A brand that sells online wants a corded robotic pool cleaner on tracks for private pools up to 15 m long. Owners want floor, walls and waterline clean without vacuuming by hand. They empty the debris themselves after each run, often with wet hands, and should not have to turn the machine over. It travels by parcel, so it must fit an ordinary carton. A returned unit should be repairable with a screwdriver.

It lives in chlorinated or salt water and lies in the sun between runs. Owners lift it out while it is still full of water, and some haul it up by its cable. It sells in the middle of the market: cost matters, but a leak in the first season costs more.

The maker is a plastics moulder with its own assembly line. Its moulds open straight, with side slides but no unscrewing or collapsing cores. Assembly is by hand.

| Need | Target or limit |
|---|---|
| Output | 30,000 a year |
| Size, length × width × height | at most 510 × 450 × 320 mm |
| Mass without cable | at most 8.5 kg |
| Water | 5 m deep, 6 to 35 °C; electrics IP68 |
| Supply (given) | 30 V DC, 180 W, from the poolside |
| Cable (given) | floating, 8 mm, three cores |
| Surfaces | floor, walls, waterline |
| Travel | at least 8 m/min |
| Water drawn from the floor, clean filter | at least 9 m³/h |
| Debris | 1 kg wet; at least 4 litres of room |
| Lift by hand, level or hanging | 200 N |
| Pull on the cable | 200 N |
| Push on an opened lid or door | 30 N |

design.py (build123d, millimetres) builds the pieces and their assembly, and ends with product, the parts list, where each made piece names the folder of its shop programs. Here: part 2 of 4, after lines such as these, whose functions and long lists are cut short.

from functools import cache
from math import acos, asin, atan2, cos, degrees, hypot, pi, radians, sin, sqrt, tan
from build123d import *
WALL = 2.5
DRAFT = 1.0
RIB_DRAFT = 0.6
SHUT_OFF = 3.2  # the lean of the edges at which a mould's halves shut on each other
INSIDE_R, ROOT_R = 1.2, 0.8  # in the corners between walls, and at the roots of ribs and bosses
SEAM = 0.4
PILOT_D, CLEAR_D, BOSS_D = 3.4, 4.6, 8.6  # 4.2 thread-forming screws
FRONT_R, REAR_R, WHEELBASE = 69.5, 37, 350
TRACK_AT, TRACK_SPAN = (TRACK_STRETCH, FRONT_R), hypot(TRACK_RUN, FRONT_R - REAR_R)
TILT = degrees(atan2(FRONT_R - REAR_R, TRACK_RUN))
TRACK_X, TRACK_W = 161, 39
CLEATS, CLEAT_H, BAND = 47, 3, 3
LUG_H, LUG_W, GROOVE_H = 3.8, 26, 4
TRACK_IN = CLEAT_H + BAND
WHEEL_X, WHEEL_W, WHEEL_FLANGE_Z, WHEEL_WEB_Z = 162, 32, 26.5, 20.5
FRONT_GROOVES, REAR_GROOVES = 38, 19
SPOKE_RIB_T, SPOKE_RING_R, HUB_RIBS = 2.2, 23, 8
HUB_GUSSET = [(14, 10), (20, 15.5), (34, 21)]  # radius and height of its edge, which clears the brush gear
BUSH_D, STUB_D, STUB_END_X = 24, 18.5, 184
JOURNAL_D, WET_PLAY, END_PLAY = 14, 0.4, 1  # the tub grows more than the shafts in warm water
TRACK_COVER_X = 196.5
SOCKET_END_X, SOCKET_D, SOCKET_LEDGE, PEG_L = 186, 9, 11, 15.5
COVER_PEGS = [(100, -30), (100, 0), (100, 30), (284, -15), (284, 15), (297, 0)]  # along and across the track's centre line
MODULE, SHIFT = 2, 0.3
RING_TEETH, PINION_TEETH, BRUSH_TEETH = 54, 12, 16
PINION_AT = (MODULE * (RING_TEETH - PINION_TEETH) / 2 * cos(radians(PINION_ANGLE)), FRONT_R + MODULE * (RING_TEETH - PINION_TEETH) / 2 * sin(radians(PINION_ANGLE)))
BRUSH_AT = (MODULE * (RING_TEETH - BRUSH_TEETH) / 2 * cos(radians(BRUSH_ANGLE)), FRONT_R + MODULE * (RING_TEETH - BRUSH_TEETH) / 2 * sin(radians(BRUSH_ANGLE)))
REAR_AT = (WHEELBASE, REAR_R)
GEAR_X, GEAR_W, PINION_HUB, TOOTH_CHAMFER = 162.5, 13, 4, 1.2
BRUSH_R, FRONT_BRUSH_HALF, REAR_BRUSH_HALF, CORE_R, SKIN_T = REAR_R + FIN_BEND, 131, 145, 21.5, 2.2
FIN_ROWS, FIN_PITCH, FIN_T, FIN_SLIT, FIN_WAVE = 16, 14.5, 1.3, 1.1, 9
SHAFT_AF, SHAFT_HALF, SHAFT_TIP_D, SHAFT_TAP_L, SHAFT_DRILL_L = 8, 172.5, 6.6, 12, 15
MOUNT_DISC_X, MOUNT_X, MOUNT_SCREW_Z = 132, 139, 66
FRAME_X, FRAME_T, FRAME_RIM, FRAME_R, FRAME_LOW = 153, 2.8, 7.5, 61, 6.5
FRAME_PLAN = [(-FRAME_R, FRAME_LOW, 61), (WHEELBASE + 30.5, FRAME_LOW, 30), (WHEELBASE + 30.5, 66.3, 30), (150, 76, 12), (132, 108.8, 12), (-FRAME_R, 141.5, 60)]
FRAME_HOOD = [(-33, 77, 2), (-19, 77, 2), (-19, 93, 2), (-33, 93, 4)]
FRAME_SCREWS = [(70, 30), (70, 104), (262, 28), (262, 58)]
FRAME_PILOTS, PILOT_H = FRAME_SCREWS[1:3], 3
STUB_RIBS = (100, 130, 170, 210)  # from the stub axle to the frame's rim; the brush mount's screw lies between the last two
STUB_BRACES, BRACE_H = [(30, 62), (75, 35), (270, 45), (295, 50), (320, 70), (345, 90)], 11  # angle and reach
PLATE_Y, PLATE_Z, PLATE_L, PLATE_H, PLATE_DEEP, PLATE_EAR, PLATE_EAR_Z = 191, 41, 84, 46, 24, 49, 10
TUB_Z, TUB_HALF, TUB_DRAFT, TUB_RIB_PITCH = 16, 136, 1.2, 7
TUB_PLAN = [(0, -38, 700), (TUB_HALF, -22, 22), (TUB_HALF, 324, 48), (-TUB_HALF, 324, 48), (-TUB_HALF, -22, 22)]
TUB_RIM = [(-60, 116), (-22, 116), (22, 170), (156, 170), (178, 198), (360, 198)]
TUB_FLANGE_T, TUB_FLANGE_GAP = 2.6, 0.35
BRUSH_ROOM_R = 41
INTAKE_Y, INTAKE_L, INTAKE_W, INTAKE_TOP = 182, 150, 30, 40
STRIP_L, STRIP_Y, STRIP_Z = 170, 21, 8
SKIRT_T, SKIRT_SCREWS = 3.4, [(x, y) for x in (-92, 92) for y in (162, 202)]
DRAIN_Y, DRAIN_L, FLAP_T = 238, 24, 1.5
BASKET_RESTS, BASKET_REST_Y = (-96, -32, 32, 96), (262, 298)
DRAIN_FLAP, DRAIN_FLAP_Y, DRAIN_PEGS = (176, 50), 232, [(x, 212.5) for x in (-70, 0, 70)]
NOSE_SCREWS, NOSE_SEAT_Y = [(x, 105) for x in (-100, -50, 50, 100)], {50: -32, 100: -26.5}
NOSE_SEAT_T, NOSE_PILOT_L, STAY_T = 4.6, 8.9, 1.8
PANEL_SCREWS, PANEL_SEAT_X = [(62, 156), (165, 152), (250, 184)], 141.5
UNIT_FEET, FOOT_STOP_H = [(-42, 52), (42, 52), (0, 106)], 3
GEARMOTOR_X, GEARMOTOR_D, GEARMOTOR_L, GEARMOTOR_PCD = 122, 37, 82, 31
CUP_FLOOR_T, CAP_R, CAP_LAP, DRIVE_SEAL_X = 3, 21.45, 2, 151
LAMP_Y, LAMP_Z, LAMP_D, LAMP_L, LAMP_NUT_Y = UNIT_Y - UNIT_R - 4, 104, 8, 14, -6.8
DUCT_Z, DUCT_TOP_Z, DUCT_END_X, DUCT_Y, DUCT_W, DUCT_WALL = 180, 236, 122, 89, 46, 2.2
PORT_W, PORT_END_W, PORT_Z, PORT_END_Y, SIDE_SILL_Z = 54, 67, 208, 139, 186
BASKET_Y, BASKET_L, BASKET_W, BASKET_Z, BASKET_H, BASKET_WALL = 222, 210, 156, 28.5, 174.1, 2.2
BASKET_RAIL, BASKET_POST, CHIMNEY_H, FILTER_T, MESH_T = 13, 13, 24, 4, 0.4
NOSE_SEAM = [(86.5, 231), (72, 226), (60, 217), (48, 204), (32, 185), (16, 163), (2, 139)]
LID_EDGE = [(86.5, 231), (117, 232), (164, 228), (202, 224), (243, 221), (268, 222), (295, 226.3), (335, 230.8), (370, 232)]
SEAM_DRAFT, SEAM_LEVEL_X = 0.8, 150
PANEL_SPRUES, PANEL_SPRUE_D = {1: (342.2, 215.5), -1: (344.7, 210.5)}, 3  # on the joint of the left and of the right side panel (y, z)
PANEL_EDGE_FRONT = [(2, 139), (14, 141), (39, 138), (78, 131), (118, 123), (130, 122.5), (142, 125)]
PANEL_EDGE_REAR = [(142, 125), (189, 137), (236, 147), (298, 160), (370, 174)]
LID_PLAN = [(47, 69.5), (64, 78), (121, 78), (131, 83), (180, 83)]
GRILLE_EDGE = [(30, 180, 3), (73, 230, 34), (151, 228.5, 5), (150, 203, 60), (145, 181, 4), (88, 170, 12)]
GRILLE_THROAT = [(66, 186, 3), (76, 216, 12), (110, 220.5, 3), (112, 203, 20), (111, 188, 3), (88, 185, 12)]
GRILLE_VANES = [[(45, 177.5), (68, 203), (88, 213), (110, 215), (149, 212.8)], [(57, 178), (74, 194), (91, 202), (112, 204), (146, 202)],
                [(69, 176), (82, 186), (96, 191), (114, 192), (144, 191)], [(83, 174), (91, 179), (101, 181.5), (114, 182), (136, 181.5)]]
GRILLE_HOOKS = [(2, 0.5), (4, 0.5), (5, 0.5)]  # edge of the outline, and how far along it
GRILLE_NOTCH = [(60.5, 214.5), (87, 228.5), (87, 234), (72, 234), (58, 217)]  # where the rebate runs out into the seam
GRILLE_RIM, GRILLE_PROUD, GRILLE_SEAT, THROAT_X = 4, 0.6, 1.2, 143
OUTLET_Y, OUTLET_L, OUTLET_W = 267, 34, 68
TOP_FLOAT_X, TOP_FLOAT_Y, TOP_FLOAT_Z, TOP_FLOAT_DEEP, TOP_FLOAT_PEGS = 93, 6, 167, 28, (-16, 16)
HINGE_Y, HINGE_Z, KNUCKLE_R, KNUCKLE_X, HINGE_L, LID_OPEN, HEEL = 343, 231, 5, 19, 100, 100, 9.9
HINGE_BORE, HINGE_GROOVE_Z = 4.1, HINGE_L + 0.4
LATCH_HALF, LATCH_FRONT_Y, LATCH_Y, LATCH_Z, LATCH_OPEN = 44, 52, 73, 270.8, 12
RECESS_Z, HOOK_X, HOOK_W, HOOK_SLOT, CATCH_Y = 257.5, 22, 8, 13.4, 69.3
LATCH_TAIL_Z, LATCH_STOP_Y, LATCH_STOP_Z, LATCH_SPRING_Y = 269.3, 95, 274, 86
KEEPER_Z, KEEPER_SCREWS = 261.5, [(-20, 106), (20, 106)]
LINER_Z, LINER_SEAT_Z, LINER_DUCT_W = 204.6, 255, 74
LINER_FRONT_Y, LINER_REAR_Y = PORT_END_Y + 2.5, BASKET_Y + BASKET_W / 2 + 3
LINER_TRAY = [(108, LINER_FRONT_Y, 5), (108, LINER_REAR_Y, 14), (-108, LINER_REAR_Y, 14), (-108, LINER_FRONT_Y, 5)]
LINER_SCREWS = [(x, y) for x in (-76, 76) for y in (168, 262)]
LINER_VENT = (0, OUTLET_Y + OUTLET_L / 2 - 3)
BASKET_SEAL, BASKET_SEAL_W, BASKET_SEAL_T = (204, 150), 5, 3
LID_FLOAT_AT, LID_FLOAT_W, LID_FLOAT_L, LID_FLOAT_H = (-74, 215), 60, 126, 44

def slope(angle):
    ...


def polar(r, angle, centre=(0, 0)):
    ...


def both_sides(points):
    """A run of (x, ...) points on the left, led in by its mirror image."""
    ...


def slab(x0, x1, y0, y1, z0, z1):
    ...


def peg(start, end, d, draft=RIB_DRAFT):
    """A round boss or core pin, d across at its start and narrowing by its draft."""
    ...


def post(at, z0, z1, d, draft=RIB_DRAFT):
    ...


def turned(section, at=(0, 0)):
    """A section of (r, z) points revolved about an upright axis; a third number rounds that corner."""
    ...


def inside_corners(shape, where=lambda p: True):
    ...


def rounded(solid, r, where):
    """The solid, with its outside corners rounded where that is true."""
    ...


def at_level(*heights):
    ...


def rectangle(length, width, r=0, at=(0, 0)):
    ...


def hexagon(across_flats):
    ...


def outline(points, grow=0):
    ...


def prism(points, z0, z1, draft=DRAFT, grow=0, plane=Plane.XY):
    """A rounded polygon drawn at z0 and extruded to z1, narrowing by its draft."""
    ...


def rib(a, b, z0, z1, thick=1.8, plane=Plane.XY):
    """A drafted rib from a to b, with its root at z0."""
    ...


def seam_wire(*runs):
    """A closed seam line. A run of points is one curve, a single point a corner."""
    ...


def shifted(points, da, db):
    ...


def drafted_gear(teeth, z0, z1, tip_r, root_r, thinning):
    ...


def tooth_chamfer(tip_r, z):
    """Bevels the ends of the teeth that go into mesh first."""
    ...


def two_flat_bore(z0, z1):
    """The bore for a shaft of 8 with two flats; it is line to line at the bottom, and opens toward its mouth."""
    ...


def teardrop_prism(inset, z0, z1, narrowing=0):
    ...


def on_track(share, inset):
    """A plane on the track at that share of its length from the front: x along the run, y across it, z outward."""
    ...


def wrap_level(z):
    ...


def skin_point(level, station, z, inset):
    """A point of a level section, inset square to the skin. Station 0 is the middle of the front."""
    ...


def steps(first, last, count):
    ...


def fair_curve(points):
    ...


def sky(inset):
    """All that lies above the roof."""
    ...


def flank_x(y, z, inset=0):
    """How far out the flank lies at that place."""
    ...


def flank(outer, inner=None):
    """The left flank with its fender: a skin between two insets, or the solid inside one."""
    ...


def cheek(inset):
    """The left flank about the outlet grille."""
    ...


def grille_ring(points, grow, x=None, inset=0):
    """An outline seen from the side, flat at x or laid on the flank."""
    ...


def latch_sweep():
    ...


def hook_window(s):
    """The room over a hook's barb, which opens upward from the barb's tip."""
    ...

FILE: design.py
def make_latch():
    back_y = LID_PLAN[0][1] - 1.8
    paddle = [(-LATCH_HALF, LATCH_FRONT_Y, 2), (LATCH_HALF, LATCH_FRONT_Y, 2), (LATCH_HALF, back_y), (-LATCH_HALF, back_y)]
    cheek_side = [(LATCH_FRONT_Y + 2, 266.5), (back_y - 4, RECESS_Z + 2), (back_y - 0.5, RECESS_Z + 2), (back_y - 0.3, 266.5)]
    catch_z = RECESS_Z - WALL - 0.1
    stem = [(CATCH_Y - 3.3, 273), (CATCH_Y - 3, catch_z - 5), (CATCH_Y - 0.7, catch_z - 5),
            (CATCH_Y - 0.4, LATCH_TAIL_Z + 1), (back_y - 0.3, LATCH_TAIL_Z + 1), (back_y - 0.3, 273)]
    barb = [(CATCH_Y - 2, catch_z - 5), (CATCH_Y - 0.7, catch_z - 5), (CATCH_Y + 2.3, catch_z - 1), (CATCH_Y + 2.3, catch_z - 0.57), (CATCH_Y - 0.2, catch_z),
            (CATCH_Y - 0.4, LATCH_TAIL_Z + 1), (CATCH_Y - 2, LATCH_TAIL_Z + 1)]
    with BuildPart() as latch:
        add(prism(paddle, 266.5, 280, DRAFT) - sky(0))
        add(prism(paddle, 266, 280, DRAFT, -2.2) - sky(WALL), mode=Mode.SUBTRACT)
        add(prism([(-30, back_y - 1), (30, back_y - 1), (30, LATCH_Y + 5), (8, LATCH_STOP_Y + 2, 2), (-8, LATCH_STOP_Y + 2, 2), (-30, LATCH_Y + 5)],
                  LATCH_TAIL_Z, LATCH_TAIL_Z + WALL, 0))
        add(prism([(back_y - 1, 266.5), (back_y, 266.5), (back_y + 0.3, LATCH_TAIL_Z + 0.5), (back_y - 1, LATCH_TAIL_Z + 0.5)], -30, 30, 0, plane=Plane.YZ))
        for s in (-1, 1):
            add(prism(cheek_side, 0, s * 50, 0, plane=Plane.YZ) & prism(rectangle(2, 40, 0, (s * (LATCH_HALF - 1.1), LATCH_FRONT_Y)), 266.5, RECESS_Z, RIB_DRAFT))
            # hooks, each with a window over its barb, and trunnions
            add(hook_window(s) & slab(0, s * 50, CATCH_Y - 0.45, LATCH_STOP_Y, LATCH_TAIL_Z - 1, LATCH_TAIL_Z + 5), mode=Mode.SUBTRACT)
            add([prism(stem, 0, s * 50, 0, plane=Plane.YZ) & prism(rectangle(HOOK_W + 2.8, 20, 0, (s * HOOK_X, CATCH_Y)), 274, catch_z - 6, RIB_DRAFT),
                 prism(barb, 0, s * 50, 0, plane=Plane.YZ) & hook_window(s)])
            add(peg((s * 28, LATCH_Y, LATCH_Z), (s * 36, LATCH_Y, LATCH_Z), 4, 0))
        add([post((0, LATCH_STOP_Y), LATCH_TAIL_Z + 1, LATCH_STOP_Z, 3.5, 0), post((0, LATCH_SPRING_Y), LATCH_TAIL_Z + 1, LATCH_TAIL_Z - 1.5, 4.6, 10)])
    return latch.part


def make_latch_keeper():
    with BuildPart() as keeper:
        add(prism([(-36, LATCH_Y - 4), (36, LATCH_Y - 4), (36, LATCH_Y + 8), (27, 113, 6), (-27, 113, 6), (-36, LATCH_Y + 8)], KEEPER_Z - WALL, KEEPER_Z, 0))
        add(slab(-30, 30, 60, LATCH_Y + 1, KEEPER_Z - 4, KEEPER_Z + 1), mode=Mode.SUBTRACT)
        for s in (-1, 1):
            add(prism(rectangle(3, 7.8, 0, (s * 32.5, LATCH_Y)), KEEPER_Z - 1, LATCH_Z + 1.2, RIB_DRAFT))
            add([peg((s * 30, LATCH_Y, LATCH_Z), (s * 36, LATCH_Y, LATCH_Z), 4.3, 0), slab(s * 30, s * 36, LATCH_Y - 2.15, LATCH_Y + 2.15, LATCH_Z, LATCH_Z + 4)],
                mode=Mode.SUBTRACT)
        stop_z = LATCH_Z - (LATCH_Z - LATCH_TAIL_Z) / cos(radians(LATCH_OPEN)) - latch_sweep()
        add([slab(-6, 6, LATCH_STOP_Y - 2, LATCH_STOP_Y, KEEPER_Z - 1, stop_z), post((0, LATCH_SPRING_Y), KEEPER_Z - 1, KEEPER_Z + 1.5, 4.6, 10)])
        add([post(at, KEEPER_Z - 4, KEEPER_Z + 1, CLEAR_D, 0) for at in KEEPER_SCREWS], mode=Mode.SUBTRACT)
    return keeper.part


def make_latch_spring():
    with BuildPart() as spring:
        add(turned([(2.9, 0), (3.5, 0), (3.5, LATCH_TAIL_Z - KEEPER_Z), (2.9, LATCH_TAIL_Z - KEEPER_Z)]))
    return spring.part


def liner_ramp(drop):
    """All that lies under the floor of the exhaust duct."""
    front_y, end_y = PORT_END_Y + 20, OUTLET_Y + OUTLET_L / 2
    return [(front_y, LINER_Z + WALL - drop), (end_y + 20, 262 - drop), (end_y + 20, 190), (front_y, 190)]


def liner_duct():
    half, front_y, end_y = LINER_DUCT_W / 2, LINER_FRONT_Y - 12, OUTLET_Y + OUTLET_L / 2 + 1
    return [(half, front_y), (half, end_y, 3), (-half, end_y, 3), (-half, front_y)]


def make_lid_liner():
    tray, duct, floor_z, outside_r = LINER_TRAY, liner_duct(), LINER_Z + WALL, INSIDE_R + 2.2
    pan = prism(tray, LINER_Z + 9, LINER_Z, DRAFT)
    channel = prism(duct, floor_z, 285, -RIB_DRAFT, -0.5) - prism(liner_ramp(0), -50, 50, 0, plane=Plane.YZ)
    hollow = prism(duct, LINER_Z - 3, 270, RIB_DRAFT, 0.6) & prism(liner_ramp(2.7), -50, 50, 0, plane=Plane.YZ)
    with BuildPart() as liner:
        # the duct's sill keeps its square edge
        add([rounded(pan, outside_r, at_level(LINER_Z)), pan & prism(rectangle(LINER_DUCT_W + 9, 20, 0, (0, LINER_FRONT_Y)), floor_z + 2, LINER_Z - 1, SHUT_OFF)])
        add(prism(tray, floor_z, LINER_Z + 10, -DRAFT, -2.2), mode=Mode.SUBTRACT)
        # the duct's walls reach forward past the tray, and lap over the sides of the manifold's port
        reach = slab(-50, 50, LINER_FRONT_Y + 0.5, 320, 200, 290) + slab(-50, 50, PORT_END_Y - 4, 320, floor_z, 290)
        add(prism(duct, LINER_Z + 1, 280, RIB_DRAFT, 3) - sky(WALL + 2) & reach)
        add([rounded(post(at, LINER_Z + 1, LINER_SEAT_Z, 17, 1.5), WALL, at_level(LINER_SEAT_Z)) for at in LINER_SCREWS])
        fillet(inside_corners(liner.part, lambda p: floor_z - 0.01 < p.Z < LINER_Z + 8 and p.Y > LINER_FRONT_Y + 1), INSIDE_R)
        add([rounded(channel, INSIDE_R, lambda p: p.Z < 280 and p.Y > LINER_FRONT_Y - 5), rounded(hollow, INSIDE_R, lambda p: p.Z > LINER_Z)], mode=Mode.SUBTRACT)
        # the laps' inner faces stay flat, and clear the manifold
        add(channel & slab(-50, 50, PORT_END_Y - 10, LINER_FRONT_Y + 0.5, floor_z, floor_z + 3), mode=Mode.SUBTRACT)
        add([rounded(post(at, LINER_Z - 1, LINER_SEAT_Z - WALL, 12.8, 1.5), ROOT_R, at_level(LINER_SEAT_Z - WALL)) for at in LINER_SCREWS], mode=Mode.SUBTRACT)
        add([post(at, LINER_SEAT_Z - 4, LINER_SEAT_Z + 1, CLEAR_D, 0) for at in LINER_SCREWS], mode=Mode.SUBTRACT)
        # a vent at the top of the hollow under the duct lets its air out
        add(post(LINER_VENT, 245, 260, 3, -RIB_DRAFT), mode=Mode.SUBTRACT)
    return liner.part


def basket_seal_plans():
    return rectangle(*BASKET_SEAL, 4), rectangle(*(v - 2 * BASKET_SEAL_W for v in BASKET_SEAL), 2)


def make_basket_seal():
    """Soft open-cell foam, which the water's depth doesn't shrink; the shut lid squeezes it by a third on the basket's rim."""
    outside, inside = basket_seal_plans()
    with BuildPart() as seal:
        add(prism(outside, 0, BASKET_SEAL_T, 0))
        add(prism(inside, -1, BASKET_SEAL_T + 1, 0), mode=Mode.SUBTRACT)
    return seal.part


def knuckle_hollow(grow):
    """Cores the stem of the side panel's knuckle."""
    section = [(HINGE_Y + a, HINGE_Z + b, 0.8) for a, b in ((-5.6, -5), (-1.4, -5.6), (-1.9, -12), (-3.6, -10.6))]
    return prism(section, -1, KNUCKLE_X - 2, RIB_DRAFT, grow, Plane.YZ)


def knuckle_bore(grow):
    """It is closest at its outer end, so that both panels guide the pin far apart."""
    return peg((KNUCKLE_X + 0.1, HINGE_Y, HINGE_Z), (-1, HINGE_Y, HINGE_Z), HINGE_BORE + grow, -RIB_DRAFT)


@cache
def side_panel():
    seam = shifted(NOSE_SEAM, SEAM, -SEAM)

    def edge(x):
        rise = (x - SEAM_LEVEL_X) * slope(SEAM_DRAFT)
        top, rear, front = shifted([seam[0], *LID_EDGE[1:]], 0, rise), shifted(PANEL_EDGE_REAR, 0, -rise), shifted([seam[-1], *PANEL_EDGE_FRONT[1:]], 0, -rise)
        return Plane.YZ.offset(x).location * seam_wire(top, rear[::-1], front[::-1], [front[0], *seam[-2:0:-1], top[0]])

    zone = Solid.make_loft([edge(-10), edge(260)], ruled=True)
    with BuildPart() as panel:
        add(flank(0, WALL))
        # the wall is thicker under the hinge
        add(prism(shifted([(-8.9, -2.2), (-5.3, -11), (-0.4, -20), (5.6, -29), (12, -29), (12, -2.2)], HINGE_Y, HINGE_Z), 0, 80, -RIB_DRAFT, plane=Plane.YZ) & flank(WALL / 2))
        add(slab(-5, 240, -40, 368, 100, 260) - zone, mode=Mode.SUBTRACT)
        # bosses to the tub and the hinge knuckle
        seats = [PANEL_SEAT_X + STAY_T * (k == 0) for k in range(len(PANEL_SCREWS))]
        add(Compound([peg((x, y, z), (190, y, z), BOSS_D, -RIB_DRAFT) for x, (y, z) in zip(seats, PANEL_SCREWS)]) & flank(WALL / 2))
        add([peg((x - 1, y, z), (flank_x(y, z, WALL + 1), y, z), PILOT_D + 0.1) for x, (y, z) in zip(seats, PANEL_SCREWS)], mode=Mode.SUBTRACT)
        add([peg((0, HINGE_Y, HINGE_Z), (KNUCKLE_X, HINGE_Y, HINGE_Z), 2 * KNUCKLE_R),
             prism([(HINGE_Y - 6.4, HINGE_Z - 2.7), (HINGE_Y + 1.5, HINGE_Z - 3), (HINGE_Y + 0.3, HINGE_Z - 14.5), (HINGE_Y - 1, HINGE_Z - 14.5)],
                   0, KNUCKLE_X, RIB_DRAFT, plane=Plane.YZ)])
        add([knuckle_bore(0), knuckle_hollow(0)], mode=Mode.SUBTRACT)
        # window and rebate for the grille; the window's edge is chamfered
        add(prism(GRILLE_EDGE, 130, 190, 0, -2, Plane.YZ), mode=Mode.SUBTRACT)
        add(Solid.make_loft([grille_ring(GRILLE_EDGE, -2.3, 130), grille_ring(GRILLE_EDGE, -2.3, inset=GRILLE_SEAT + 0.7),
                             grille_ring(GRILLE_EDGE, -1.3, inset=GRILLE_SEAT - 0.3), grille_ring(GRILLE_EDGE, -1.3, 190)], ruled=True), mode=Mode.SUBTRACT)
        add(prism(GRILLE_EDGE, 130, 190, 0, 0.2, Plane.YZ) + prism(GRILLE_NOTCH, 130, 190, 0, plane=Plane.YZ) - cheek(GRILLE_SEAT), mode=Mode.SUBTRACT)
        # a land blunts the inner edge of the fender's tip
        add(prism([(150, 135), (161, 135), (156, 152), (150, 152)], 0, -12, 0, plane=Plane.XZ), mode=Mode.SUBTRACT)
    return panel.part


def sprue_pocket(s):
    """In a panel's joint, for what is left of the other panel's sprue."""
    (y, z), wide = PANEL_SPRUES[-s], PANEL_SPRUE_D + 0.6
    return prism(rectangle(3 * wide, wide, wide / 2 - 0.1, (y - wide, z)), -s, s * 0.6, RIB_DRAFT, plane=Plane.YZ)


def make_left_panel():
    with BuildPart() as panel:
        add(side_panel())
        add(sprue_pocket(1), mode=Mode.SUBTRACT)
    return panel.part


def make_right_panel():
    with BuildPart() as panel:
        add(side_panel().mirror(Plane.YZ))
        add(sprue_pocket(-1), mode=Mode.SUBTRACT)
    return panel.part


@cache
def grille_funnel(wall):
    """The funnel from the throat out to the flank: its inside, or its outside if it has a wall."""
    mouth = wall - GRILLE_RIM
    rings = [grille_ring(GRILLE_THROAT, wall - 0.5, DUCT_END_X + 0.5 - (not wall)), grille_ring(GRILLE_THROAT, wall, THROAT_X - wall * 0.7),
             grille_ring(GRILLE_EDGE, mouth, inset=wall * 1.3), grille_ring(GRILLE_EDGE, mouth + 0.3, 185)]
    return Solid.make_loft(rings, ruled=True)


def grille_vane(line, grow=0):
    spots = [Vector(*p) for p in line]
    normals = [Vector(a.Y - b.Y, b.X - a.X).normalized() for a, b in zip([spots[0], *spots], [*spots[1:], spots[-1]])]
    faces = []
    for x, half in ((DUCT_END_X - 2, 1.25 + grow), (185, 0.55 + grow)):
        top, under = [[(x, *tuple(p + n * (s * half))[:2]) for p, n in zip(spots, normals)] for s in (1, -1)]
        faces.append(Wire([fair_curve(top), Edge.make_line(top[-1], under[-1]), fair_curve(under[::-1]), Edge.make_line(under[0], top[0])]))
    return Solid.make_loft(faces, ruled=True)


def grille_passages():
    """The rooms between the vanes, with rounded corners; they widen by a fine step from the throat into the flare."""
    step, passages = 0.15, []
    throat = Solid.make_loft([grille_ring(GRILLE_THROAT, -0.5, DUCT_END_X - 0.5), grille_ring(GRILLE_THROAT, -step, THROAT_X)], ruled=True)
    flare = grille_funnel(0) & slab(THROAT_X, 185, 0, 200, 150, 250)
    for funnel, first, last, grow, r in ((throat, DUCT_END_X - 0.5, THROAT_X, step, ROOT_R), (flare, THROAT_X, 185, 0, 0.5)):
        vanes = [grille_vane(line, grow) for line in GRILLE_VANES]
        along_vane = lambda p: first + 0.01 < p.X < last - 0.01 and min(vane.distance_to(p) for vane in vanes) < 0.02
        passages += [rounded(room, r, along_vane) for room in (funnel - vanes).solids()]
    return passages


def hook_spot(edge, share, along, inward):
    """A point beside a hook, seen from the side."""
    a, b = (Vector(*GRILLE_EDGE[k % len(GRILLE_EDGE)][:2]) for k in (edge, edge + 1))
    way = (b - a).normalized()
    return tuple(a + (b - a) * share + way * along + Vector(way.Y, -way.X) * inward)[:2]


def grille_hook(edge, share):
    """A barbed tab that snaps behind the panel's window."""
    barb = ((2.2, 1.8), (2.15, 0), (1.4, 0), (1.4, -0.8), (2.5, -4.5), (3.4, -4.5), (3.6, 1.8))
    sections = []
    for along in (-4, 4):
        x = min(flank_x(*hook_spot(edge, share, along, inward), WALL) for inward in (1.4, 2)) - 0.1
        sections.append(Wire.make_polygon([(x + dx, *hook_spot(edge, share, along, inward)) for inward, dx in barb]))
    return Solid.make_loft(sections, ruled=True)


@cache
def outlet_grille():
    with BuildPart() as grille:
        add(prism(GRILLE_EDGE, 130, 190, 0, plane=Plane.YZ) - cheek(GRILLE_SEAT))
        add(grille_funnel(1.9))
        fillet(inside_corners(grille.part, lambda p: abs(p.X - flank_x(p.Y, p.Z, GRILLE_SEAT)) < 0.2), 0.5)
        add([grille_hook(*hook) for hook in GRILLE_HOOKS])
        add(grille_passages(), mode=Mode.SUBTRACT)
        add(slab(120, 200, 25, 160, 166, 238) - cheek(-GRILLE_PROUD), mode=Mode.SUBTRACT)
    return grille.part


def make_left_grille():
    return outlet_grille()


def make_right_grille():
    with BuildPart() as grille:
        add(outlet_grille().mirror(Plane.YZ))
    return grille.part


# ---------------------------------------------------------------- tracks, wheels and brushes: z is outward along their axles

def make_track():
    """At its free length, from its inner edge."""
    pad = Solid.make_loft([Pos(0, 0, z) * outline(rectangle(w, TRACK_W + 6 + e, r, (0, 0))) for z, w, e, r in ((0, 15, 0, 3), (CLEAT_H + 0.4, 19.4, 4.4, 5))], ruled=True)
    dip = Solid.make_loft([Pos(0, 0, z) * outline(rectangle(w, 2 * TRACK_W)) for z, w in ((CLEAT_H - 1.2, 13), (CLEAT_H + 0.4, 18))], ruled=True)
    pocket = Pos(0, TRACK_W - 6.5 - (TRACK_W + 6) / 2, 0) * pad + Pos(0, TRACK_W / 2, 0) * dip
    lug = Solid.make_loft([Pos(0, 0, z) * outline(rectangle(w, LUG_W - 1, 0, (0, (LUG_W + 1) / 2))) for z, w in ((0.6, 4.4), (-LUG_H, 2.6))], ruled=True)
    with BuildPart() as track:
        add([teardrop_prism(0, 0, TRACK_W - 2.5), teardrop_prism(0, TRACK_W - 2.5, TRACK_W, 2.5)])
        add(teardrop_prism(TRACK_IN, -1, TRACK_W + 1), mode=Mode.SUBTRACT)
        add([on_track((k + 0.5) / CLEATS, CLEAT_H).location * pocket for k in range(CLEATS)], mode=Mode.SUBTRACT)
        add([on_track(k / (2 * CLEATS), TRACK_IN).location * lug for k in range(2 * CLEATS)])
    return track.part


def peg_barb(at):
    """The barb on the tongue of a peg that lies off the centre line; it looks outward, and lets go at 60 degrees."""
    ledge, tip = SOCKET_END_X - TRACK_COVER_X - SOCKET_LEDGE, SOCKET_END_X - TRACK_COVER_X - PEG_L
    ring = turned([(3.8, ledge + 0.2), (4.95, ledge - 0.4), (4.95, ledge - 1.2), (3.8, tip + 0.2)], at)
    return ring & slab(at[0] - 1.8, at[0] + 1.8, at[1], 2 * at[1], ledge + 1, tip)

def make_track_cover():
    seat_z = SOCKET_END_X - TRACK_COVER_X
    edge, barbed = TRACK_IN + 1, [at for at in COVER_PEGS if at[1]]
    with BuildPart() as cover:
        add(teardrop_prism(edge, 0, 5, 0.2))
        fillet(cover.faces().sort_by(Axis.Z)[-1].edges(), 3)
        add(teardrop_prism(edge + 8, 5, 6.2, 3))
        add([teardrop_prism(edge + 2.2, -1, 2.7, 0.4), teardrop_prism(edge + 9, 2.7, 3.9, 3)], mode=Mode.SUBTRACT)
        # pegs that are pushed into the side frame; four have a tongue that snaps behind a ledge
        add([post(at, seat_z, 4.5, SOCKET_D + 1.6, -RIB_DRAFT) for at in COVER_PEGS] + [post(at, seat_z, seat_z - PEG_L, SOCKET_D - 0.2) for at in COVER_PEGS])
        chamfer([e for e in cover.edges().group_by(Axis.Z)[0]], 0.5)
        add([peg_barb(at) for at in barbed])
        add([post(at, seat_z - PEG_L - 1, 3.9, 6) for at in COVER_PEGS]
            + [prism(rectangle(1.3, 6, 0, (x + dx, y + 3.3 * y / abs(y))), seat_z, seat_z - PEG_L - 1, -RIB_DRAFT) for x, y in barbed for dx in (-2.7, 2.7)], mode=Mode.SUBTRACT)
    return cover.part


def grooved_rim(radius, grooves):
    """A wheel's rim, with a groove for each of the track's lugs."""
    lean = WHEEL_FLANGE_Z * slope(RIB_DRAFT)
    wire = lambda z, d: Wire.make_polygon([(*polar(r - d, k * 360 / grooves + degrees((w + (d if w > 0 else -d)) / radius)), z) for k in range(grooves)
                                           for r, w in ((radius, -3.4), (radius - GROOVE_H, -3), (radius - GROOVE_H, 3), (radius, 3.4))])
    return Solid.make_loft([wire(0, lean), wire(WHEEL_FLANGE_Z, 0)], ruled=True)


def make_front_wheel():
    r, ring_r, hub_r = FRONT_R - TRACK_IN, MODULE * RING_TEETH / 2, (BUSH_D + WET_PLAY) / 2
    web = WHEEL_WEB_Z + 3
    with BuildPart() as wheel:
        add([grooved_rim(r, FRONT_GROOVES), post((0, 0), WHEEL_FLANGE_Z, WHEEL_W, 2 * r, DRAFT)])
        add(turned([(0, web), (r - 6.4, web), (r - 6.1, WHEEL_FLANGE_Z + 2.5), (r - 2.7, WHEEL_FLANGE_Z + 2.5), (r - 2.6, WHEEL_W + 1), (0, WHEEL_W + 1)]), mode=Mode.SUBTRACT)
        add(drafted_gear(RING_TEETH, -0.5, WHEEL_WEB_Z, ring_r + MODULE * (1.25 + SHIFT), ring_r - 1.1, -0.2), mode=Mode.SUBTRACT)
        add(turned([(0, -0.5), (ring_r + 2 * TOOTH_CHAMFER - 0.1, -0.5), (ring_r - 2.1, TOOTH_CHAMFER + 0.5), (0, TOOTH_CHAMFER + 0.5)]), mode=Mode.SUBTRACT)
        window = [(*polar(22, 45), 7), (*polar(51, 20), 3), (*polar(55, 45), 45), (*polar(51, 70), 3)]
        # each spoke is a channel: walls round the windows, a ring that joins them, and a rib down its middle
        add([Rot(0, 0, 90 * k) * prism(window, web - 1, WHEEL_W, RIB_DRAFT, SPOKE_RIB_T) for k in range(4)])
        add(post((0, 0), web - 1, WHEEL_W, 2 * (SPOKE_RING_R + SPOKE_RIB_T)) - post((0, 0), web - 1, WHEEL_W, 2 * SPOKE_RING_R, -RIB_DRAFT))
        add([Rot(0, 0, 90 * k) * prism(window, WHEEL_WEB_Z - 1, WHEEL_W + 1, -DRAFT) for k in range(4)], mode=Mode.SUBTRACT)
        add([Rot(0, 0, 90 * k) * rib((SPOKE_RING_R + 1, 0), (r - 5.2, 0), web - 1, WHEEL_W, SPOKE_RIB_T) for k in range(4)])
        # ribs under the bushing's flange and gussets behind the web tie the spokes to the hub
        gusset = rib((hub_r, 0), (ring_r, 0), web - 1, 0, SPOKE_RIB_T) & turned([*HUB_GUSSET, (hub_r + 1, web - 1)])
        hub_rib = rib((hub_r + 1, 0), (SPOKE_RING_R + 1, 0), web - 1, WHEEL_FLANGE_Z - 0.3, SPOKE_RIB_T)
        add([Rot(0, 0, (k + 0.5) * 360 / HUB_RIBS) * brace for brace in (gusset, hub_rib) for k in range(HUB_RIBS)])
        add(turned([(0, 0), (hub_r + 2.5, 0), (hub_r + 2.7, WHEEL_WEB_Z), (hub_r + 2.7, web), (hub_r + 2.6, WHEEL_FLANGE_Z), (0, WHEEL_FLANGE_Z)]))
        add(turned([(0, -1), (hub_r - 0.25, -1), (hub_r, WHEEL_FLANGE_Z - 0.6), (hub_r + 0.6, WHEEL_FLANGE_Z), (0, WHEEL_FLANGE_Z)]), mode=Mode.SUBTRACT)
    return wheel.part


def make_wheel_bushing():
    seat, top, r = STUB_END_X - WHEEL_X, WHEEL_FLANGE_Z + 0.4, BUSH_D / 2
    with BuildPart() as bushing:
        add(turned([(STUB_D / 2 + 0.1, 0), (r - 0.8, 0), (r - 0.25, 0.6), (r, top), (20, top), (19.9, top + WALL), (9.4, top + WALL), (9.3, seat + WALL),
                    (CLEAR_D / 2, seat + WALL), (CLEAR_D / 2, seat), (STUB_D / 2 - 0.12, seat)]))
        # two keys that stop it turning on the stub
        add([prism(rectangle(3.5, 2.6, 0, (s * (STUB_D / 2 - 1.2), 0)), seat + 1, seat - 2.5, 0) for s in (-1, 1)])
    return bushing.part


def hex_socket(z0, z1):
    return prism(hexagon(SHAFT_AF + 0.1), z1, z0, -RIB_DRAFT)


def make_rear_wheel():
    r, end, tail = REAR_R - TRACK_IN, SHAFT_HALF - WHEEL_X, REAR_BRUSH_HALF + 0.5 - WHEEL_X
    shoulder = FRAME_X + FRAME_RIM + 1.2 + END_PLAY - WHEEL_X
    with BuildPart() as wheel:
        add([grooved_rim(r, REAR_GROOVES), post((0, 0), WHEEL_FLANGE_Z, WHEEL_W, 2 * r, DRAFT)])
        add([turned([(0, end + 3), (r - 6.7, end + 3), (r - 6.4, WHEEL_FLANGE_Z + 2.5), (r - 2.7, WHEEL_FLANGE_Z + 2.5), (r - 2.6, WHEEL_W + 1), (0, WHEEL_W + 1)]),
             post((0, 0), -1, end, 2 * r - 12.6, DRAFT)], mode=Mode.SUBTRACT)
        add(turned([(0, tail), (JOURNAL_D / 2 - 0.8, tail), (JOURNAL_D / 2 - 0.3, tail + 0.6), (JOURNAL_D / 2, shoulder),
                    (JOURNAL_D / 2 + 1.1, shoulder), (JOURNAL_D / 2 + 1.3, end + 1), (0, end + 1)]))
        add([hex_socket(tail - 1, end), post((0, 0), end - 1, end + 4, 4.3, 0)] + [post(polar(15, 60 * k), end - 1, end + 4, 7, 0) for k in range(6)], mode=Mode.SUBTRACT)
    return wheel.part


def make_axle_bushing():
    bore, length = (JOURNAL_D + WET_PLAY) / 2, FRAME_RIM + 7
    with BuildPart() as bushing:
        add(turned([(bore - 0.15, -length), (8.4, -length), (8.9, 0.6 - length), (9.05, 0), (11.5, 0), (11.5, 1.2), (bore + 0.4, 1.2), (bore, 0.8)]))
    return bushing.part


def make_pinion():
    pitch_r, seat = MODULE * PINION_TEETH / 2, GEAR_W - 2.5
    with BuildPart() as pinion:
        add(drafted_gear(PINION_TEETH, 0, GEAR_W, pitch_r + MODULE * (1 + SHIFT) - 0.1, pitch_r - MODULE * (1.25 - SHIFT) - 0.3, 0.2))
        add(tooth_chamfer(pitch_r + MODULE * (1 + SHIFT), GEAR_W), mode=Mode.SUBTRACT)
        add(post((0, 0), 0, -PINION_HUB, 14))
        add([two_flat_bore(-PINION_HUB, seat), post((0, 0), seat - 1, GEAR_W + 1, 4.3, 0),
             turned([(6.5, 2.5), (7.8, 2.5), (8.05, GEAR_W + 1), (6.25, GEAR_W + 1)])], mode=Mode.SUBTRACT)
    return pinion.part


def make_brush_gear():
    pitch_r, end, tail = MODULE * BRUSH_TEETH / 2, SHAFT_HALF - GEAR_X, MOUNT_X + 2 - GEAR_X
    with BuildPart() as gear:
        add(drafted_gear(BRUSH_TEETH, 0, GEAR_W, pitch_r + MODULE * (1 + SHIFT) - 0.1, pitch_r - MODULE * (1.25 - SHIFT) - 0.3, 0.2))
        add(tooth_chamfer(pitch_r + MODULE * (1 + SHIFT), GEAR_W), mode=Mode.SUBTRACT)
        add(turned([(0, tail), (JOURNAL_D / 2 - 0.7, tail), (JOURNAL_D / 2 - 0.2, tail + 0.6), (JOURNAL_D / 2, 0), (0, 0)]))
        add([hex_socket(tail - 1, end), post((0, 0), end - 1, GEAR_W + 1, 4.3, 0), turned([(7, 2.5), (11.6, 2.5), (11.8, GEAR_W + 1), (6.8, GEAR_W + 1)])], mode=Mode.SUBTRACT)
    return gear.part


def make_brush_shaft():
    with BuildPart() as shaft:
        with BuildSketch():
            Polygon(*hexagon(SHAFT_AF), align=None)
        extrude(amount=SHAFT_HALF, both=True)
        # both ends are chamfered, to lead into the core, the gears and the wheels
        tip_r = SHAFT_TIP_D / 2
        add(turned([(0, -SHAFT_HALF), (tip_r, -SHAFT_HALF), (tip_r + 2, 2 - SHAFT_HALF), (tip_r + 2, SHAFT_HALF - 2), (tip_r, SHAFT_HALF), (0, SHAFT_HALF)]), mode=Mode.INTERSECT)
        for s in (-1, 1):
            with Locations(Plane((0, 0, s * SHAFT_HALF), z_dir=(0, 0, s))):
                Hole(2, SHAFT_TAP_L)
                Hole(1.65, SHAFT_DRILL_L)
    return shaft.part


CORE_KEY_W, CORE_KEY_H = 4, 1.2


def core_section():
    """The outline of the brush core, with four keyways, and its voids."""
    lip = degrees(CORE_KEY_W / 2 / CORE_R)
    rim = [p for k in range(4) for p in (polar(CORE_R - CORE_KEY_H, 90 * k - lip), polar(CORE_R - CORE_KEY_H, 90 * k + lip),
        *(polar(CORE_R, 90 * k + a) for a in steps(lip, 90 - lip, 10)))]
    quarter = [polar(CORE_R - 2.2, a) for a in steps(10, 80, 8)] + [(1, 17.6), (1, 6.6), polar(6.7, 45), (6.6, 1), (17.6, 1)]
    voids = [[polar(hypot(x, y), degrees(atan2(y, x)) + 90 * k) for x, y in quarter] for k in range(4)]
    return rim, voids + [hexagon(SHAFT_AF + 0.2)]


def brush_core(half):
    rim, voids = core_section()
    with BuildPart() as core:
        with BuildSketch():
            Polygon(*rim, align=None)
            for void in voids:
                Polygon(*void, align=None, mode=Mode.SUBTRACT)
        extrude(amount=half, both=True)
    return core.part


def make_front_brush_core():
    return brush_core(FRONT_BRUSH_HALF)


def make_rear_brush_core():
    return brush_core(REAR_BRUSH_HALF)


def brush_skin(length):
    """Half of a brush: a keyed sleeve with waved rows of slit fins."""
    fins = round(length / FIN_PITCH)
    pitch = length / fins
    root = CORE_R + SKIN_T
    fin = Solid.make_loft([Plane.YZ.offset(r).location * outline(rectangle(t, pitch - FIN_SLIT)) for r, t in ((root - 0.8, FIN_T + 0.3), (BRUSH_R, FIN_T - 0.3))], ruled=True)
    with BuildPart() as skin:
        with BuildSketch():
            Circle(root)
            Circle(CORE_R - 0.4, mode=Mode.SUBTRACT)  # stretched onto the core
            with PolarLocations(CORE_R - CORE_KEY_H / 2 + 0.2, 4):
                Rectangle(CORE_KEY_H + 0.2, CORE_KEY_W - 0.4)
        extrude(amount=length / 2, both=True)
        add([turned([(0, s * (length / 2 + 1)), (CORE_R + 0.9, s * (length / 2 + 1)), (CORE_R - 1.6, s * (length / 2 - 4)), (0, s * (length / 2 - 4))]) for s in (-1, 1)], mode=Mode.SUBTRACT)
        places = steps(-1, 1, fins - 1)
        add([Pos(0, 0, t * (length - pitch) / 2) * Rot(0, 0, (row + 0.5) * 360 / FIN_ROWS + FIN_WAVE * (0.5 - t * t)) * fin for row in range(FIN_ROWS) for t in places])
    return skin.part


def make_front_brush_skin():
    return brush_skin(FRONT_BRUSH_HALF)


def make_rear_brush_skin():
    return brush_skin(REAR_BRUSH_HALF)


def make_brush_mount():
    """About the brush's axle, from its disc; y is up."""
    neck, seat, end = MOUNT_X - MOUNT_DISC_X, FRAME_X - MOUNT_DISC_X, GEAR_X - END_PLAY - MOUNT_DISC_X
    top, screw = 76 - BRUSH_AT[1], (0, MOUNT_SCREW_Z - BRUSH_AT[1])
    block = [(-14, -14, 13.5), (14, -14, 13.5), (14, top, 2), (-14, top, 2)]
    bore = (JOURNAL_D + WET_PLAY) / 2
    with BuildPart() as mount:
        add(post((0, 0), neck, 0, 2 * CORE_R + 2, 3))
        fillet(mount.faces().sort_by(Axis.Z)[0].edges(), 3)
        add(prism(block, neck, seat, DRAFT))
        add([prism(block, neck + 1.9, seat + 1, -DRAFT, -2.4), turned([(10, -1), (19, -1), (18.6, neck - 1.9), (10.2, neck - 1.9)])], mode=Mode.SUBTRACT)
        add([post((0, 0), neck, end, 19.2), post(screw, neck + 1, seat, BOSS_D)])
        add([turned([(0, -1), (bore - 0.3, -1), (bore, end - 0.5), (bore + 0.5, end), (0, end)]), post(screw, seat + 1, neck + 1.9, PILOT_D)], mode=Mode.SUBTRACT)
    return mount.part


# ---------------------------------------------------------------- chassis

def peg_places():
    """Where the track cover's pegs meet the side frame, as (y, z)."""
    c, s = cos(radians(TILT)), sin(radians(TILT))
    return [(TRACK_AT[0] + a * c + b * s, TRACK_AT[1] - a * s + b * c) for a, b in COVER_PEGS]


@cache
def side_frame():
    """The left frame: its x and y are the product's y and z, and z runs outward from its inner face."""
    r, plan, hood, ledge = FRAME_R, FRAME_PLAN, FRAME_HOOD, SOCKET_END_X - FRAME_X - SOCKET_LEDGE
    axle, stub_end, socket_end, foot = (0, FRONT_R), STUB_END_X - FRAME_X, SOCKET_END_X - FRAME_X, WHEEL_X - 0.4 - FRAME_X
    grid = [((268, z), (316, z)) for z in (12.5, 62)] + [((y, 12.5), (y, 62)) for y in (270, 308, 316)] + [((304, REAR_R), (WHEELBASE - 11, REAR_R))]
    with BuildPart() as frame:
        add(prism(plan, FRAME_RIM, 0, 2))
        fillet(frame.faces().sort_by(Axis.Z)[0].edges(), 4)
        add(rounded(prism(plan, FRAME_T, FRAME_RIM + 1, -2, -2.7), INSIDE_R, at_level(FRAME_T)), mode=Mode.SUBTRACT)
        add(prism(hood, 1, MOUNT_DISC_X + 2 - FRAME_X, DRAFT))
        # stub axle, rear bearing, sockets, bosses and ribs
        add([post(axle, 1, foot, BUSH_D + 4), post(axle, WHEEL_X - FRAME_X, stub_end, STUB_D),
             post(axle, 1, WHEEL_X - FRAME_X, STUB_D + 0.2), post(REAR_AT, 1, FRAME_RIM, 23), post(REAR_AT, 1, -7, 23)]
            + [post(at, 1, socket_end, SOCKET_D + 6) for at in peg_places()] + [post((PLATE_Y + s * PLATE_EAR, PLATE_Z), 1, FRAME_T + PLATE_EAR_Z, BOSS_D) for s in (-1, 1)]
            + [rib(a, b, 1, FRAME_RIM + 8 * (b[0] < 320)) for a, b in grid]
            + [rib(polar(13, a, axle), polar(r - 1, a, axle), 2, FRAME_RIM) for a in STUB_RIBS])
        # the stub's foot runs on inward, and braces on both faces lead its load toward the frame's screws
        add([post(axle, 1, -BRACE_H, BUSH_D + 4)] + [rib(polar(13, a, axle), polar(reach, a, axle), 1, z) for a, reach in STUB_BRACES for z in (FRAME_RIM, -BRACE_H)])
        fillet(inside_corners(frame.part, lambda p: at_level(FRAME_T)(p) and p.X < PLATE_Y + PLATE_L / 2 + 15), ROOT_R)
        fillet(inside_corners(frame.part, lambda p: p.Z < -1), INSIDE_R)
        fillet(inside_corners(frame.part, lambda p: at_level(0)(p) and p.X > -15), ROOT_R)
        add(prism(rectangle(12, 32, 0, (-11, FRONT_R)), 0, -BRACE_H - 1, -RIB_DRAFT), mode=Mode.SUBTRACT)  # room for the brush mount
        # a socket and a slot take two of the tub's posts, and locate the frame
        for at, stretch in zip(FRAME_PILOTS, (0, 2)):
            socket = rectangle(BOSS_D + 0.2 + stretch, BOSS_D + 0.2, BOSS_D / 2, at)
            add(prism(socket, 1, -PILOT_H, DRAFT, 2))
            add([prism(socket, 0, -PILOT_H, -RIB_DRAFT), prism(socket, 0.8 - PILOT_H, -PILOT_H - 0.1, -35)], mode=Mode.SUBTRACT)
        add([prism(hood, FRAME_RIM + 1, MOUNT_DISC_X + 4.2 - FRAME_X, DRAFT, -2.1), post(REAR_AT, FRAME_RIM, -8, 18), post(BRUSH_AT, -1, FRAME_RIM + 1, 19.3, 0),
             turned([(4.05, -BRACE_H - 1), (BUSH_D / 2 - 0.4, -BRACE_H - 1), (BUSH_D / 2 - 0.6, foot - WALL), (STUB_D / 2 - 2.3, foot - WALL),
                     (STUB_D / 2 - 2.5, stub_end - 4), (4.55, stub_end - 4)], axle),
             post(axle, -BRACE_H - 1, stub_end - 15, 9.5), post(axle, stub_end + 1, stub_end - 16, PILOT_D)]
            + [prism(rectangle(5, 2.8, 0, (s * (STUB_D / 2 - 0.7), FRONT_R)), stub_end - 2.7, stub_end + 1, 0) for s in (-1, 1)]
            + [post(at, socket_end, FRAME_T, SOCKET_D) for at in peg_places()]
            + [turned([(0, -1), (5.45, -1), (5.2, ledge - 0.45), (4.2, ledge + 0.1), (0, ledge + 0.1)], at) for at in peg_places()]
            + [post((PLATE_Y + s * PLATE_EAR, PLATE_Z), FRAME_T + PLATE_EAR_Z + 1, -1, PILOT_D) for s in (-1, 1)]
            + [post(at, -1, FRAME_T + 1, CLEAR_D, 0) for at in FRAME_SCREWS + [(BRUSH_AT[0], MOUNT_SCREW_Z)]], mode=Mode.SUBTRACT)
    return frame.part


def make_left_frame():
    return side_frame()


def make_right_frame():
    with BuildPart() as frame:
        add(side_frame().mirror(Plane.XY))
        # a collar carries the drive's cap, so that the pinion stays in mesh
        bore, collar = CAP_R - 0.15, BRACE_H
        add(post(PINION_AT, -1, collar, 2 * bore + 5.6))
        add(turned([(0, -FRAME_RIM - 1), (bore + 0.1, -FRAME_RIM - 1), (bore, -FRAME_T - 1), (bore + 0.15, collar - 0.8), (bore + 0.95, collar), (0, collar)], PINION_AT),
            mode=Mode.SUBTRACT)
    return frame.part


def make_side_plate():
    plan = rectangle(PLATE_L, PLATE_H, 4)
    with BuildPart() as plate:
        add([prism(plan, PLATE_EAR_Z, z, RIB_DRAFT) for z in (0, PLATE_DEEP)])
        fillet(plate.faces().sort_by(Axis.Z)[-1].edges(), 2.5)
        add(prism(rectangle(2 * PLATE_EAR + 12, 12, 5.5), PLATE_EAR_Z, PLATE_EAR_Z + WALL, 0))
        add([prism(plan, -1, PLATE_DEEP - 2, RIB_DRAFT, -2)] + [post((s * PLATE_EAR, 0), PLATE_EAR_Z - 1, PLATE_EAR_Z + 4, CLEAR_D, 0) for s in (-1, 1)], mode=Mode.SUBTRACT)
    return plate.part


def make_side_float():
    with BuildPart() as block:
        add(prism(rectangle(PLATE_L - 4.4, PLATE_H - 4.4, 3), 0, PLATE_DEEP - 2, DRAFT))
    return block.part


def make_top_float():
    with BuildPart() as block:
        add(prism(rectangle(58, 56, 6), 0, TOP_FLOAT_DEEP, 1.5))
        add([post((x, 0), -1, TOP_FLOAT_DEEP + 1, 7.7) for x in TOP_FLOAT_PEGS], mode=Mode.SUBTRACT)
    return block.part


def lid_float_holes():
    return [(x - LID_FLOAT_AT[0], y - LID_FLOAT_AT[1]) for x, y in LINER_SCREWS if x < 0]


def make_lid_float():
    with BuildPart() as block:
        add(prism(rectangle(LID_FLOAT_W, LID_FLOAT_L, 12), 0, LID_FLOAT_H, 1.5))
        add([post(at, -1, LID_FLOAT_H + 1, 16.2, 1.5) + post(at, -1, 3, 21.6, 35) for at in lid_float_holes()], mode=Mode.SUBTRACT)
    return block.part


def tub_grow(z):
    return (z - TUB_Z) * slope(TUB_DRAFT)


def tub_inner_x(z):
    return TUB_HALF + tub_grow(z) - WALL


def brush_rooms(wall):
    """The hollows that the tub leaves for both brushes, seen from the side."""
    r = BRUSH_ROOM_R + wall
    (front_y, front_z), (rear_y, rear_z) = BRUSH_AT, REAR_AT
    front = [(-70, 0), (front_y + r + 2, 0), (front_y + r, front_z + r, r - 1), (-70, front_z + r)]
    rear = [(400, 0), (400, rear_z + r), (rear_y - r, rear_z + r, r - 1), (rear_y - r - 2, 0)]
    return [prism(room, -160, 160, 0, plane=Plane.YZ) for room in (front, rear)]


def tub_ribs():
    """Upright ribs round the outside, leaning with the wall."""
    wire, ribs = outline(TUB_PLAN), []
    start = min(steps(0, 1, 400), key=lambda t: (wire.position_at(t) - Vector(0, -34, 0)).length)
    count = 2 * round(wire.length / TUB_RIB_PITCH / 2)
    for k in range(count):
        share = (start + (k + 0.5) / count) % 1
        spot, along = wire.position_at(share), wire.tangent_at(share)
        out = along.cross(Vector(0, 0, 1))
        if -12 < spot.Y < 135 or any(abs(spot.Y - y) < 8 and abs(spot.X) > 130
                                     for y, _ in PANEL_SCREWS + FRAME_SCREWS) or spot.Y < 0 and any(abs(spot.X - x) < 7 for x in (0, *(x for x, _ in NOSE_SCREWS))):
            continue
        section = Face(Wire.make_polygon([spot + along * a + out * b + Vector(0, 0, TUB_Z) for a, b in ((-2.1, -0.6), (-0.5, 2), (0.5, 2), (2.1, -0.6))]))
        ribs.append(Solid.extrude(section, (out * slope(TUB_DRAFT) + Vector(0, 0, 1)) * 190))
    return ribs


def rim_z(y):
    (y0, z0), (y1, z1) = next(pair for pair in zip(TUB_RIM, TUB_RIM[1:]) if y <= pair[1][0])
    return z0 + (z1 - z0) * (y - y0) / (y1 - y0)


def under_flange():
    """What lies under the tub's flange, which thins toward both sides."""
    side_view, x = [*TUB_RIM, (360, 0), (-60, 0)], TUB_HALF + 1
    return [prism(side_view, -x, x, 0, -TUB_FLANGE_T, Plane.YZ)] + [prism(side_view, s * x, s * 200, -DRAFT, -TUB_FLANGE_T, Plane.YZ) for s in (-1, 1)]


def tub_flange():
    """The rim reaches out to the shell, and leaves a narrow gap."""
    def spot(station):
        z = 150
        for _ in range(12):
            point = skin_point(wrap_level, station, z, WALL + TUB_FLANGE_GAP)
            z = rim_z(point.Y + 1.5)
        return (point.X, point.Y, 100)

    edge = Edge.make_spline(both_sides([spot(s) for s in steps(0.0625, 10.9375, 87)]), periodic=True)
    return Solid.extrude(Face(Wire([edge])), (0, 0, 100)) - under_flange()


def stay_slots():
    """Where the nose's stays pass through the flange."""
    return [prism(rectangle(3.6, 22, 0, (s * (PANEL_SEAT_X + STAY_T / 2), 12)), 130, 180, -RIB_DRAFT) - under_flange() for s in (-1, 1)]


def nose_seat(x, z):
    """A pad inside the tub's front wall, under the screw for the nose's boss."""
    y, half = NOSE_SEAT_Y[abs(x)], 6.5
    sections = []
    for h in (BRUSH_AT[1] + BRUSH_ROOM_R + 1, z + half):
        lean = (z - h) * slope(RIB_DRAFT)
        sections.append(Pos(x, y, h) * outline([(-half - lean, 0), (half + lean, 0), (half + lean, NOSE_SEAT_T + lean), (-half - lean, NOSE_SEAT_T + lean)]))
    return Solid.make_loft(sections, ruled=True)


def tub_side_pins(s):
    """The holes through a side wall: for the side panel's screws, and on the right for the drive."""
    holes = [peg((s * 145, y, z), (s * 130, y, z), CLEAR_D + 0.2) for y, z in PANEL_SCREWS]
    return holes + [peg((-150, *PINION_AT), (-130, *PINION_AT), GEARMOTOR_D + 7)] * (s < 0)


def tub_front_pins():
    """The holes through the front wall: for the nose's screws, each with a seat for its boss, and for the lamp's light."""
    seats = [peg((x, NOSE_SEAT_Y[abs(x)], z), (x, -45, z), BOSS_D + 1, -RIB_DRAFT) + peg((x, -45, z), (x, -20, z), CLEAR_D + 1.2) for x, z in NOSE_SCREWS]
    return seats + [peg((0, -45, LAMP_Z), (0, -28, LAMP_Z), 6)]


def foot_stop(at, z):
    """A fork on the tub's floor, open to the left, into which a foot of the motor unit slides."""
    r = BOSS_D / 2 + 0.3
    fork = lambda end: [(at[0] + a, at[1] + b, c) for a, b, c in ((end, r + end / 4, 0), (0.5, r, 0), (-r, r, r - 0.1), (-r, -r, r - 0.1), (0.5, -r, 0), (end, -r - end / 4, 0))]
    return prism(fork(5), z - 1, z + FOOT_STOP_H, DRAFT, 1.8) - prism(fork(10), z - 1, z + FOOT_STOP_H + 1, -DRAFT)


def make_tub():
    floor_z = TUB_Z + WALL
    slot = rectangle(INTAKE_L, INTAKE_W, 3, (0, INTAKE_Y))
    with BuildPart() as tub:
        add(prism(TUB_PLAN, TUB_Z, 200, -TUB_DRAFT))
        add(tub_ribs())
        add(tub_flange())
        add([*brush_rooms(0), *stay_slots(), prism([*TUB_RIM, (360, 220), (-60, 220)], -190, 190, 0, plane=Plane.YZ)], mode=Mode.SUBTRACT)
        add(prism(TUB_PLAN, floor_z, 205, -TUB_DRAFT, tub_grow(floor_z) - WALL) - brush_rooms(WALL), mode=Mode.SUBTRACT)
        # intake, bosses, seats and floor ribs
        add([prism(slot, floor_z - 1, INTAKE_TOP, DRAFT, 2.4)] + [post(at, floor_z - 1, BASKET_Z - WALL, BOSS_D) for at in SKIRT_SCREWS]
            + [foot_stop(at, floor_z) for at in UNIT_FEET if at[0] <= 0]
            + [rib((s * (BASKET_L / 2 + 0.8), y), (s * (TUB_HALF - 1), y), floor_z - 1, 62, 2.2) for s in (-1, 1) for y in (BASKET_Y - 48, BASKET_Y + 22)]
            + [peg((s * (tub_inner_x(z) + 1), y, z), (s * FRAME_X, y, z), BOSS_D + 0.4) for s in (-1, 1) for y, z in FRAME_SCREWS]
            + [slab(s * tub_inner_x(z - 5), s * PANEL_SEAT_X, y - 5, y + 5, z - 5, z + 5) for s in (-1, 1) for y, z in PANEL_SCREWS]
            + [nose_seat(x, z) for x, z in NOSE_SCREWS])
        # the basket stands on a closed seat round the intake, and on short ribs between which the water runs to the drain
        add([prism(slot, floor_z - 1, BASKET_Z - WALL, DRAFT, 7.4) - prism(slot, floor_z - 2, BASKET_Z, -DRAFT, 5)]
            + [rib(*((x, y) for y in BASKET_REST_Y), floor_z - 1, BASKET_Z - WALL, 2) for x in BASKET_RESTS])
        add([prism(slot, TUB_Z - 1, INTAKE_TOP + 1, DRAFT, 0.2), *tub_side_pins(-1), *tub_side_pins(1), *tub_front_pins()]
            + [prism(rectangle(16, DRAIN_L, 2, (21 * (k - 3.5), DRAIN_Y)), TUB_Z - 1, floor_z + 1, 0) for k in range(8)]
            + [post(at, TUB_Z - 1, floor_z + 10, PILOT_D) for at in SKIRT_SCREWS] + [post(at, TUB_Z - 1, floor_z + 1, CLEAR_D, 0) for at in UNIT_FEET]
            + [peg((s * (FRAME_X + 1), y, z), (s * (tub_inner_x(z) + 2), y, z), PILOT_D) for s in (-1, 1) for y, z in FRAME_SCREWS], mode=Mode.SUBTRACT)
    return tub.part


def make_intake_skirt():
    """Under the tub, about the intake; its two slit strips lead the water in along the pool's floor."""
    plan = rectangle(204, 62, 6, (0, 5))
    with BuildPart() as skirt:
        add(prism(plan, 0, -SKIRT_T, 2))
        add([rib((-STRIP_L / 2, y), (STRIP_L / 2, y), -1, STRIP_Z - TUB_Z, 2) for y in (-STRIP_Y, STRIP_Y)])
        add([prism(rectangle(1.4, 60, 0, (21 * k, 0)), -SKIRT_T - 0.5, -14, -1.5) for k in range(-3, 4)], mode=Mode.SUBTRACT)
        add([prism(rectangle(INTAKE_L, INTAKE_W, 3), 1, -4, -2), slab(-88.2, 88.2, 24, 40, 1, 0.2 - FLAP_T)]
            + [post((x, y - INTAKE_Y), 1, -4, CLEAR_D, 0) for x, y in SKIRT_SCREWS], mode=Mode.SUBTRACT)
        add([post(at, -2, 0, 4, 0) for at in shifted(DRAIN_PEGS, 0, -INTAKE_Y)])
    return skirt.part


def make_drain_flap():
    with BuildPart() as flap:
        with BuildSketch():
            RectangleRounded(*DRAIN_FLAP, 3)
            with Locations(*shifted(DRAIN_PEGS, 0, -DRAIN_FLAP_Y)):
                Circle(2, mode=Mode.SUBTRACT)
        extrude(amount=FLAP_T)
    return flap.part


# ---------------------------------------------------------------- filter basket, about the middle of its floor

BASKET_PLAN = rectangle(BASKET_L, BASKET_W, 3)
BASKET_DRAFT, BASKET_LEDGE, CLASP_W, BARB_W, CLASP_X = 0.7, BASKET_WALL + FILTER_T + 0.4, 24, 14, 82
CLASPS = [(x, s) for x in (-CLASP_X, CLASP_X) for s in (-1, 1)]


def basket_windows():
    """Front, rear, right and left."""
    top, lean = BASKET_H - BASKET_RAIL, BASKET_H * slope(BASKET_DRAFT)
    window = lambda half: [(-half, BASKET_RAIL, 3), (half, BASKET_RAIL, 3), (half - lean, top, 3), (lean - half, top, 3)]
    return [prism(window(along / 2 - BASKET_POST), s * (out / 2 - BASKET_WALL - 3), s * (out / 2 + 20), -RIB_DRAFT, plane=plane)
            for plane, along, out, signs in ((Plane.XZ, BASKET_L, BASKET_W, (1, -1)), (Plane.YZ, BASKET_W, BASKET_L, (-1, 1))) for s in signs]


def basket_opening(s):
    """The top is open on both sides of the handle."""
    rim = BASKET_LEDGE + BASKET_H * slope(BASKET_DRAFT) + 1.8
    x, y = BASKET_L / 2 - rim, BASKET_W / 2 - rim
    return [(s * 11, -y, 4), (s * x, -y, 1), (s * x, y, 1), (s * 11, y, 4)]


def make_basket():
    top = BASKET_H
    with BuildPart() as basket:
        add(prism(BASKET_PLAN, 0, top, BASKET_DRAFT))
        add(prism(BASKET_PLAN, -1, top - WALL, BASKET_DRAFT, -BASKET_WALL), mode=Mode.SUBTRACT)
        # a lip that keeps the filter panels, and the handle across the top
        add(prism(BASKET_PLAN, top - 1, top - 10, DRAFT, -BASKET_LEDGE - top * slope(BASKET_DRAFT)))
        add([prism(basket_opening(s), top + 1, top - 11, DRAFT, 0.1) for s in (-1, 1)]
            + [prism(rectangle(17.6, 31.6, 1, (0, 33.8 * (k - 1.5))), top - 11, top - WALL, DRAFT) for k in range(4)] + basket_windows(), mode=Mode.SUBTRACT)
    return basket.part


def clasp_window(x, s, across=3.4, top=BASKET_RAIL + 0.4):
    """The room under a clasp's barb; its sides lean 3 degrees, since the mould's halves shut on each other there."""
    return prism(rectangle(BARB_W, across, 0, (x, s * (BASKET_W / 2 - 0.5))), -WALL - 1, top, 3)
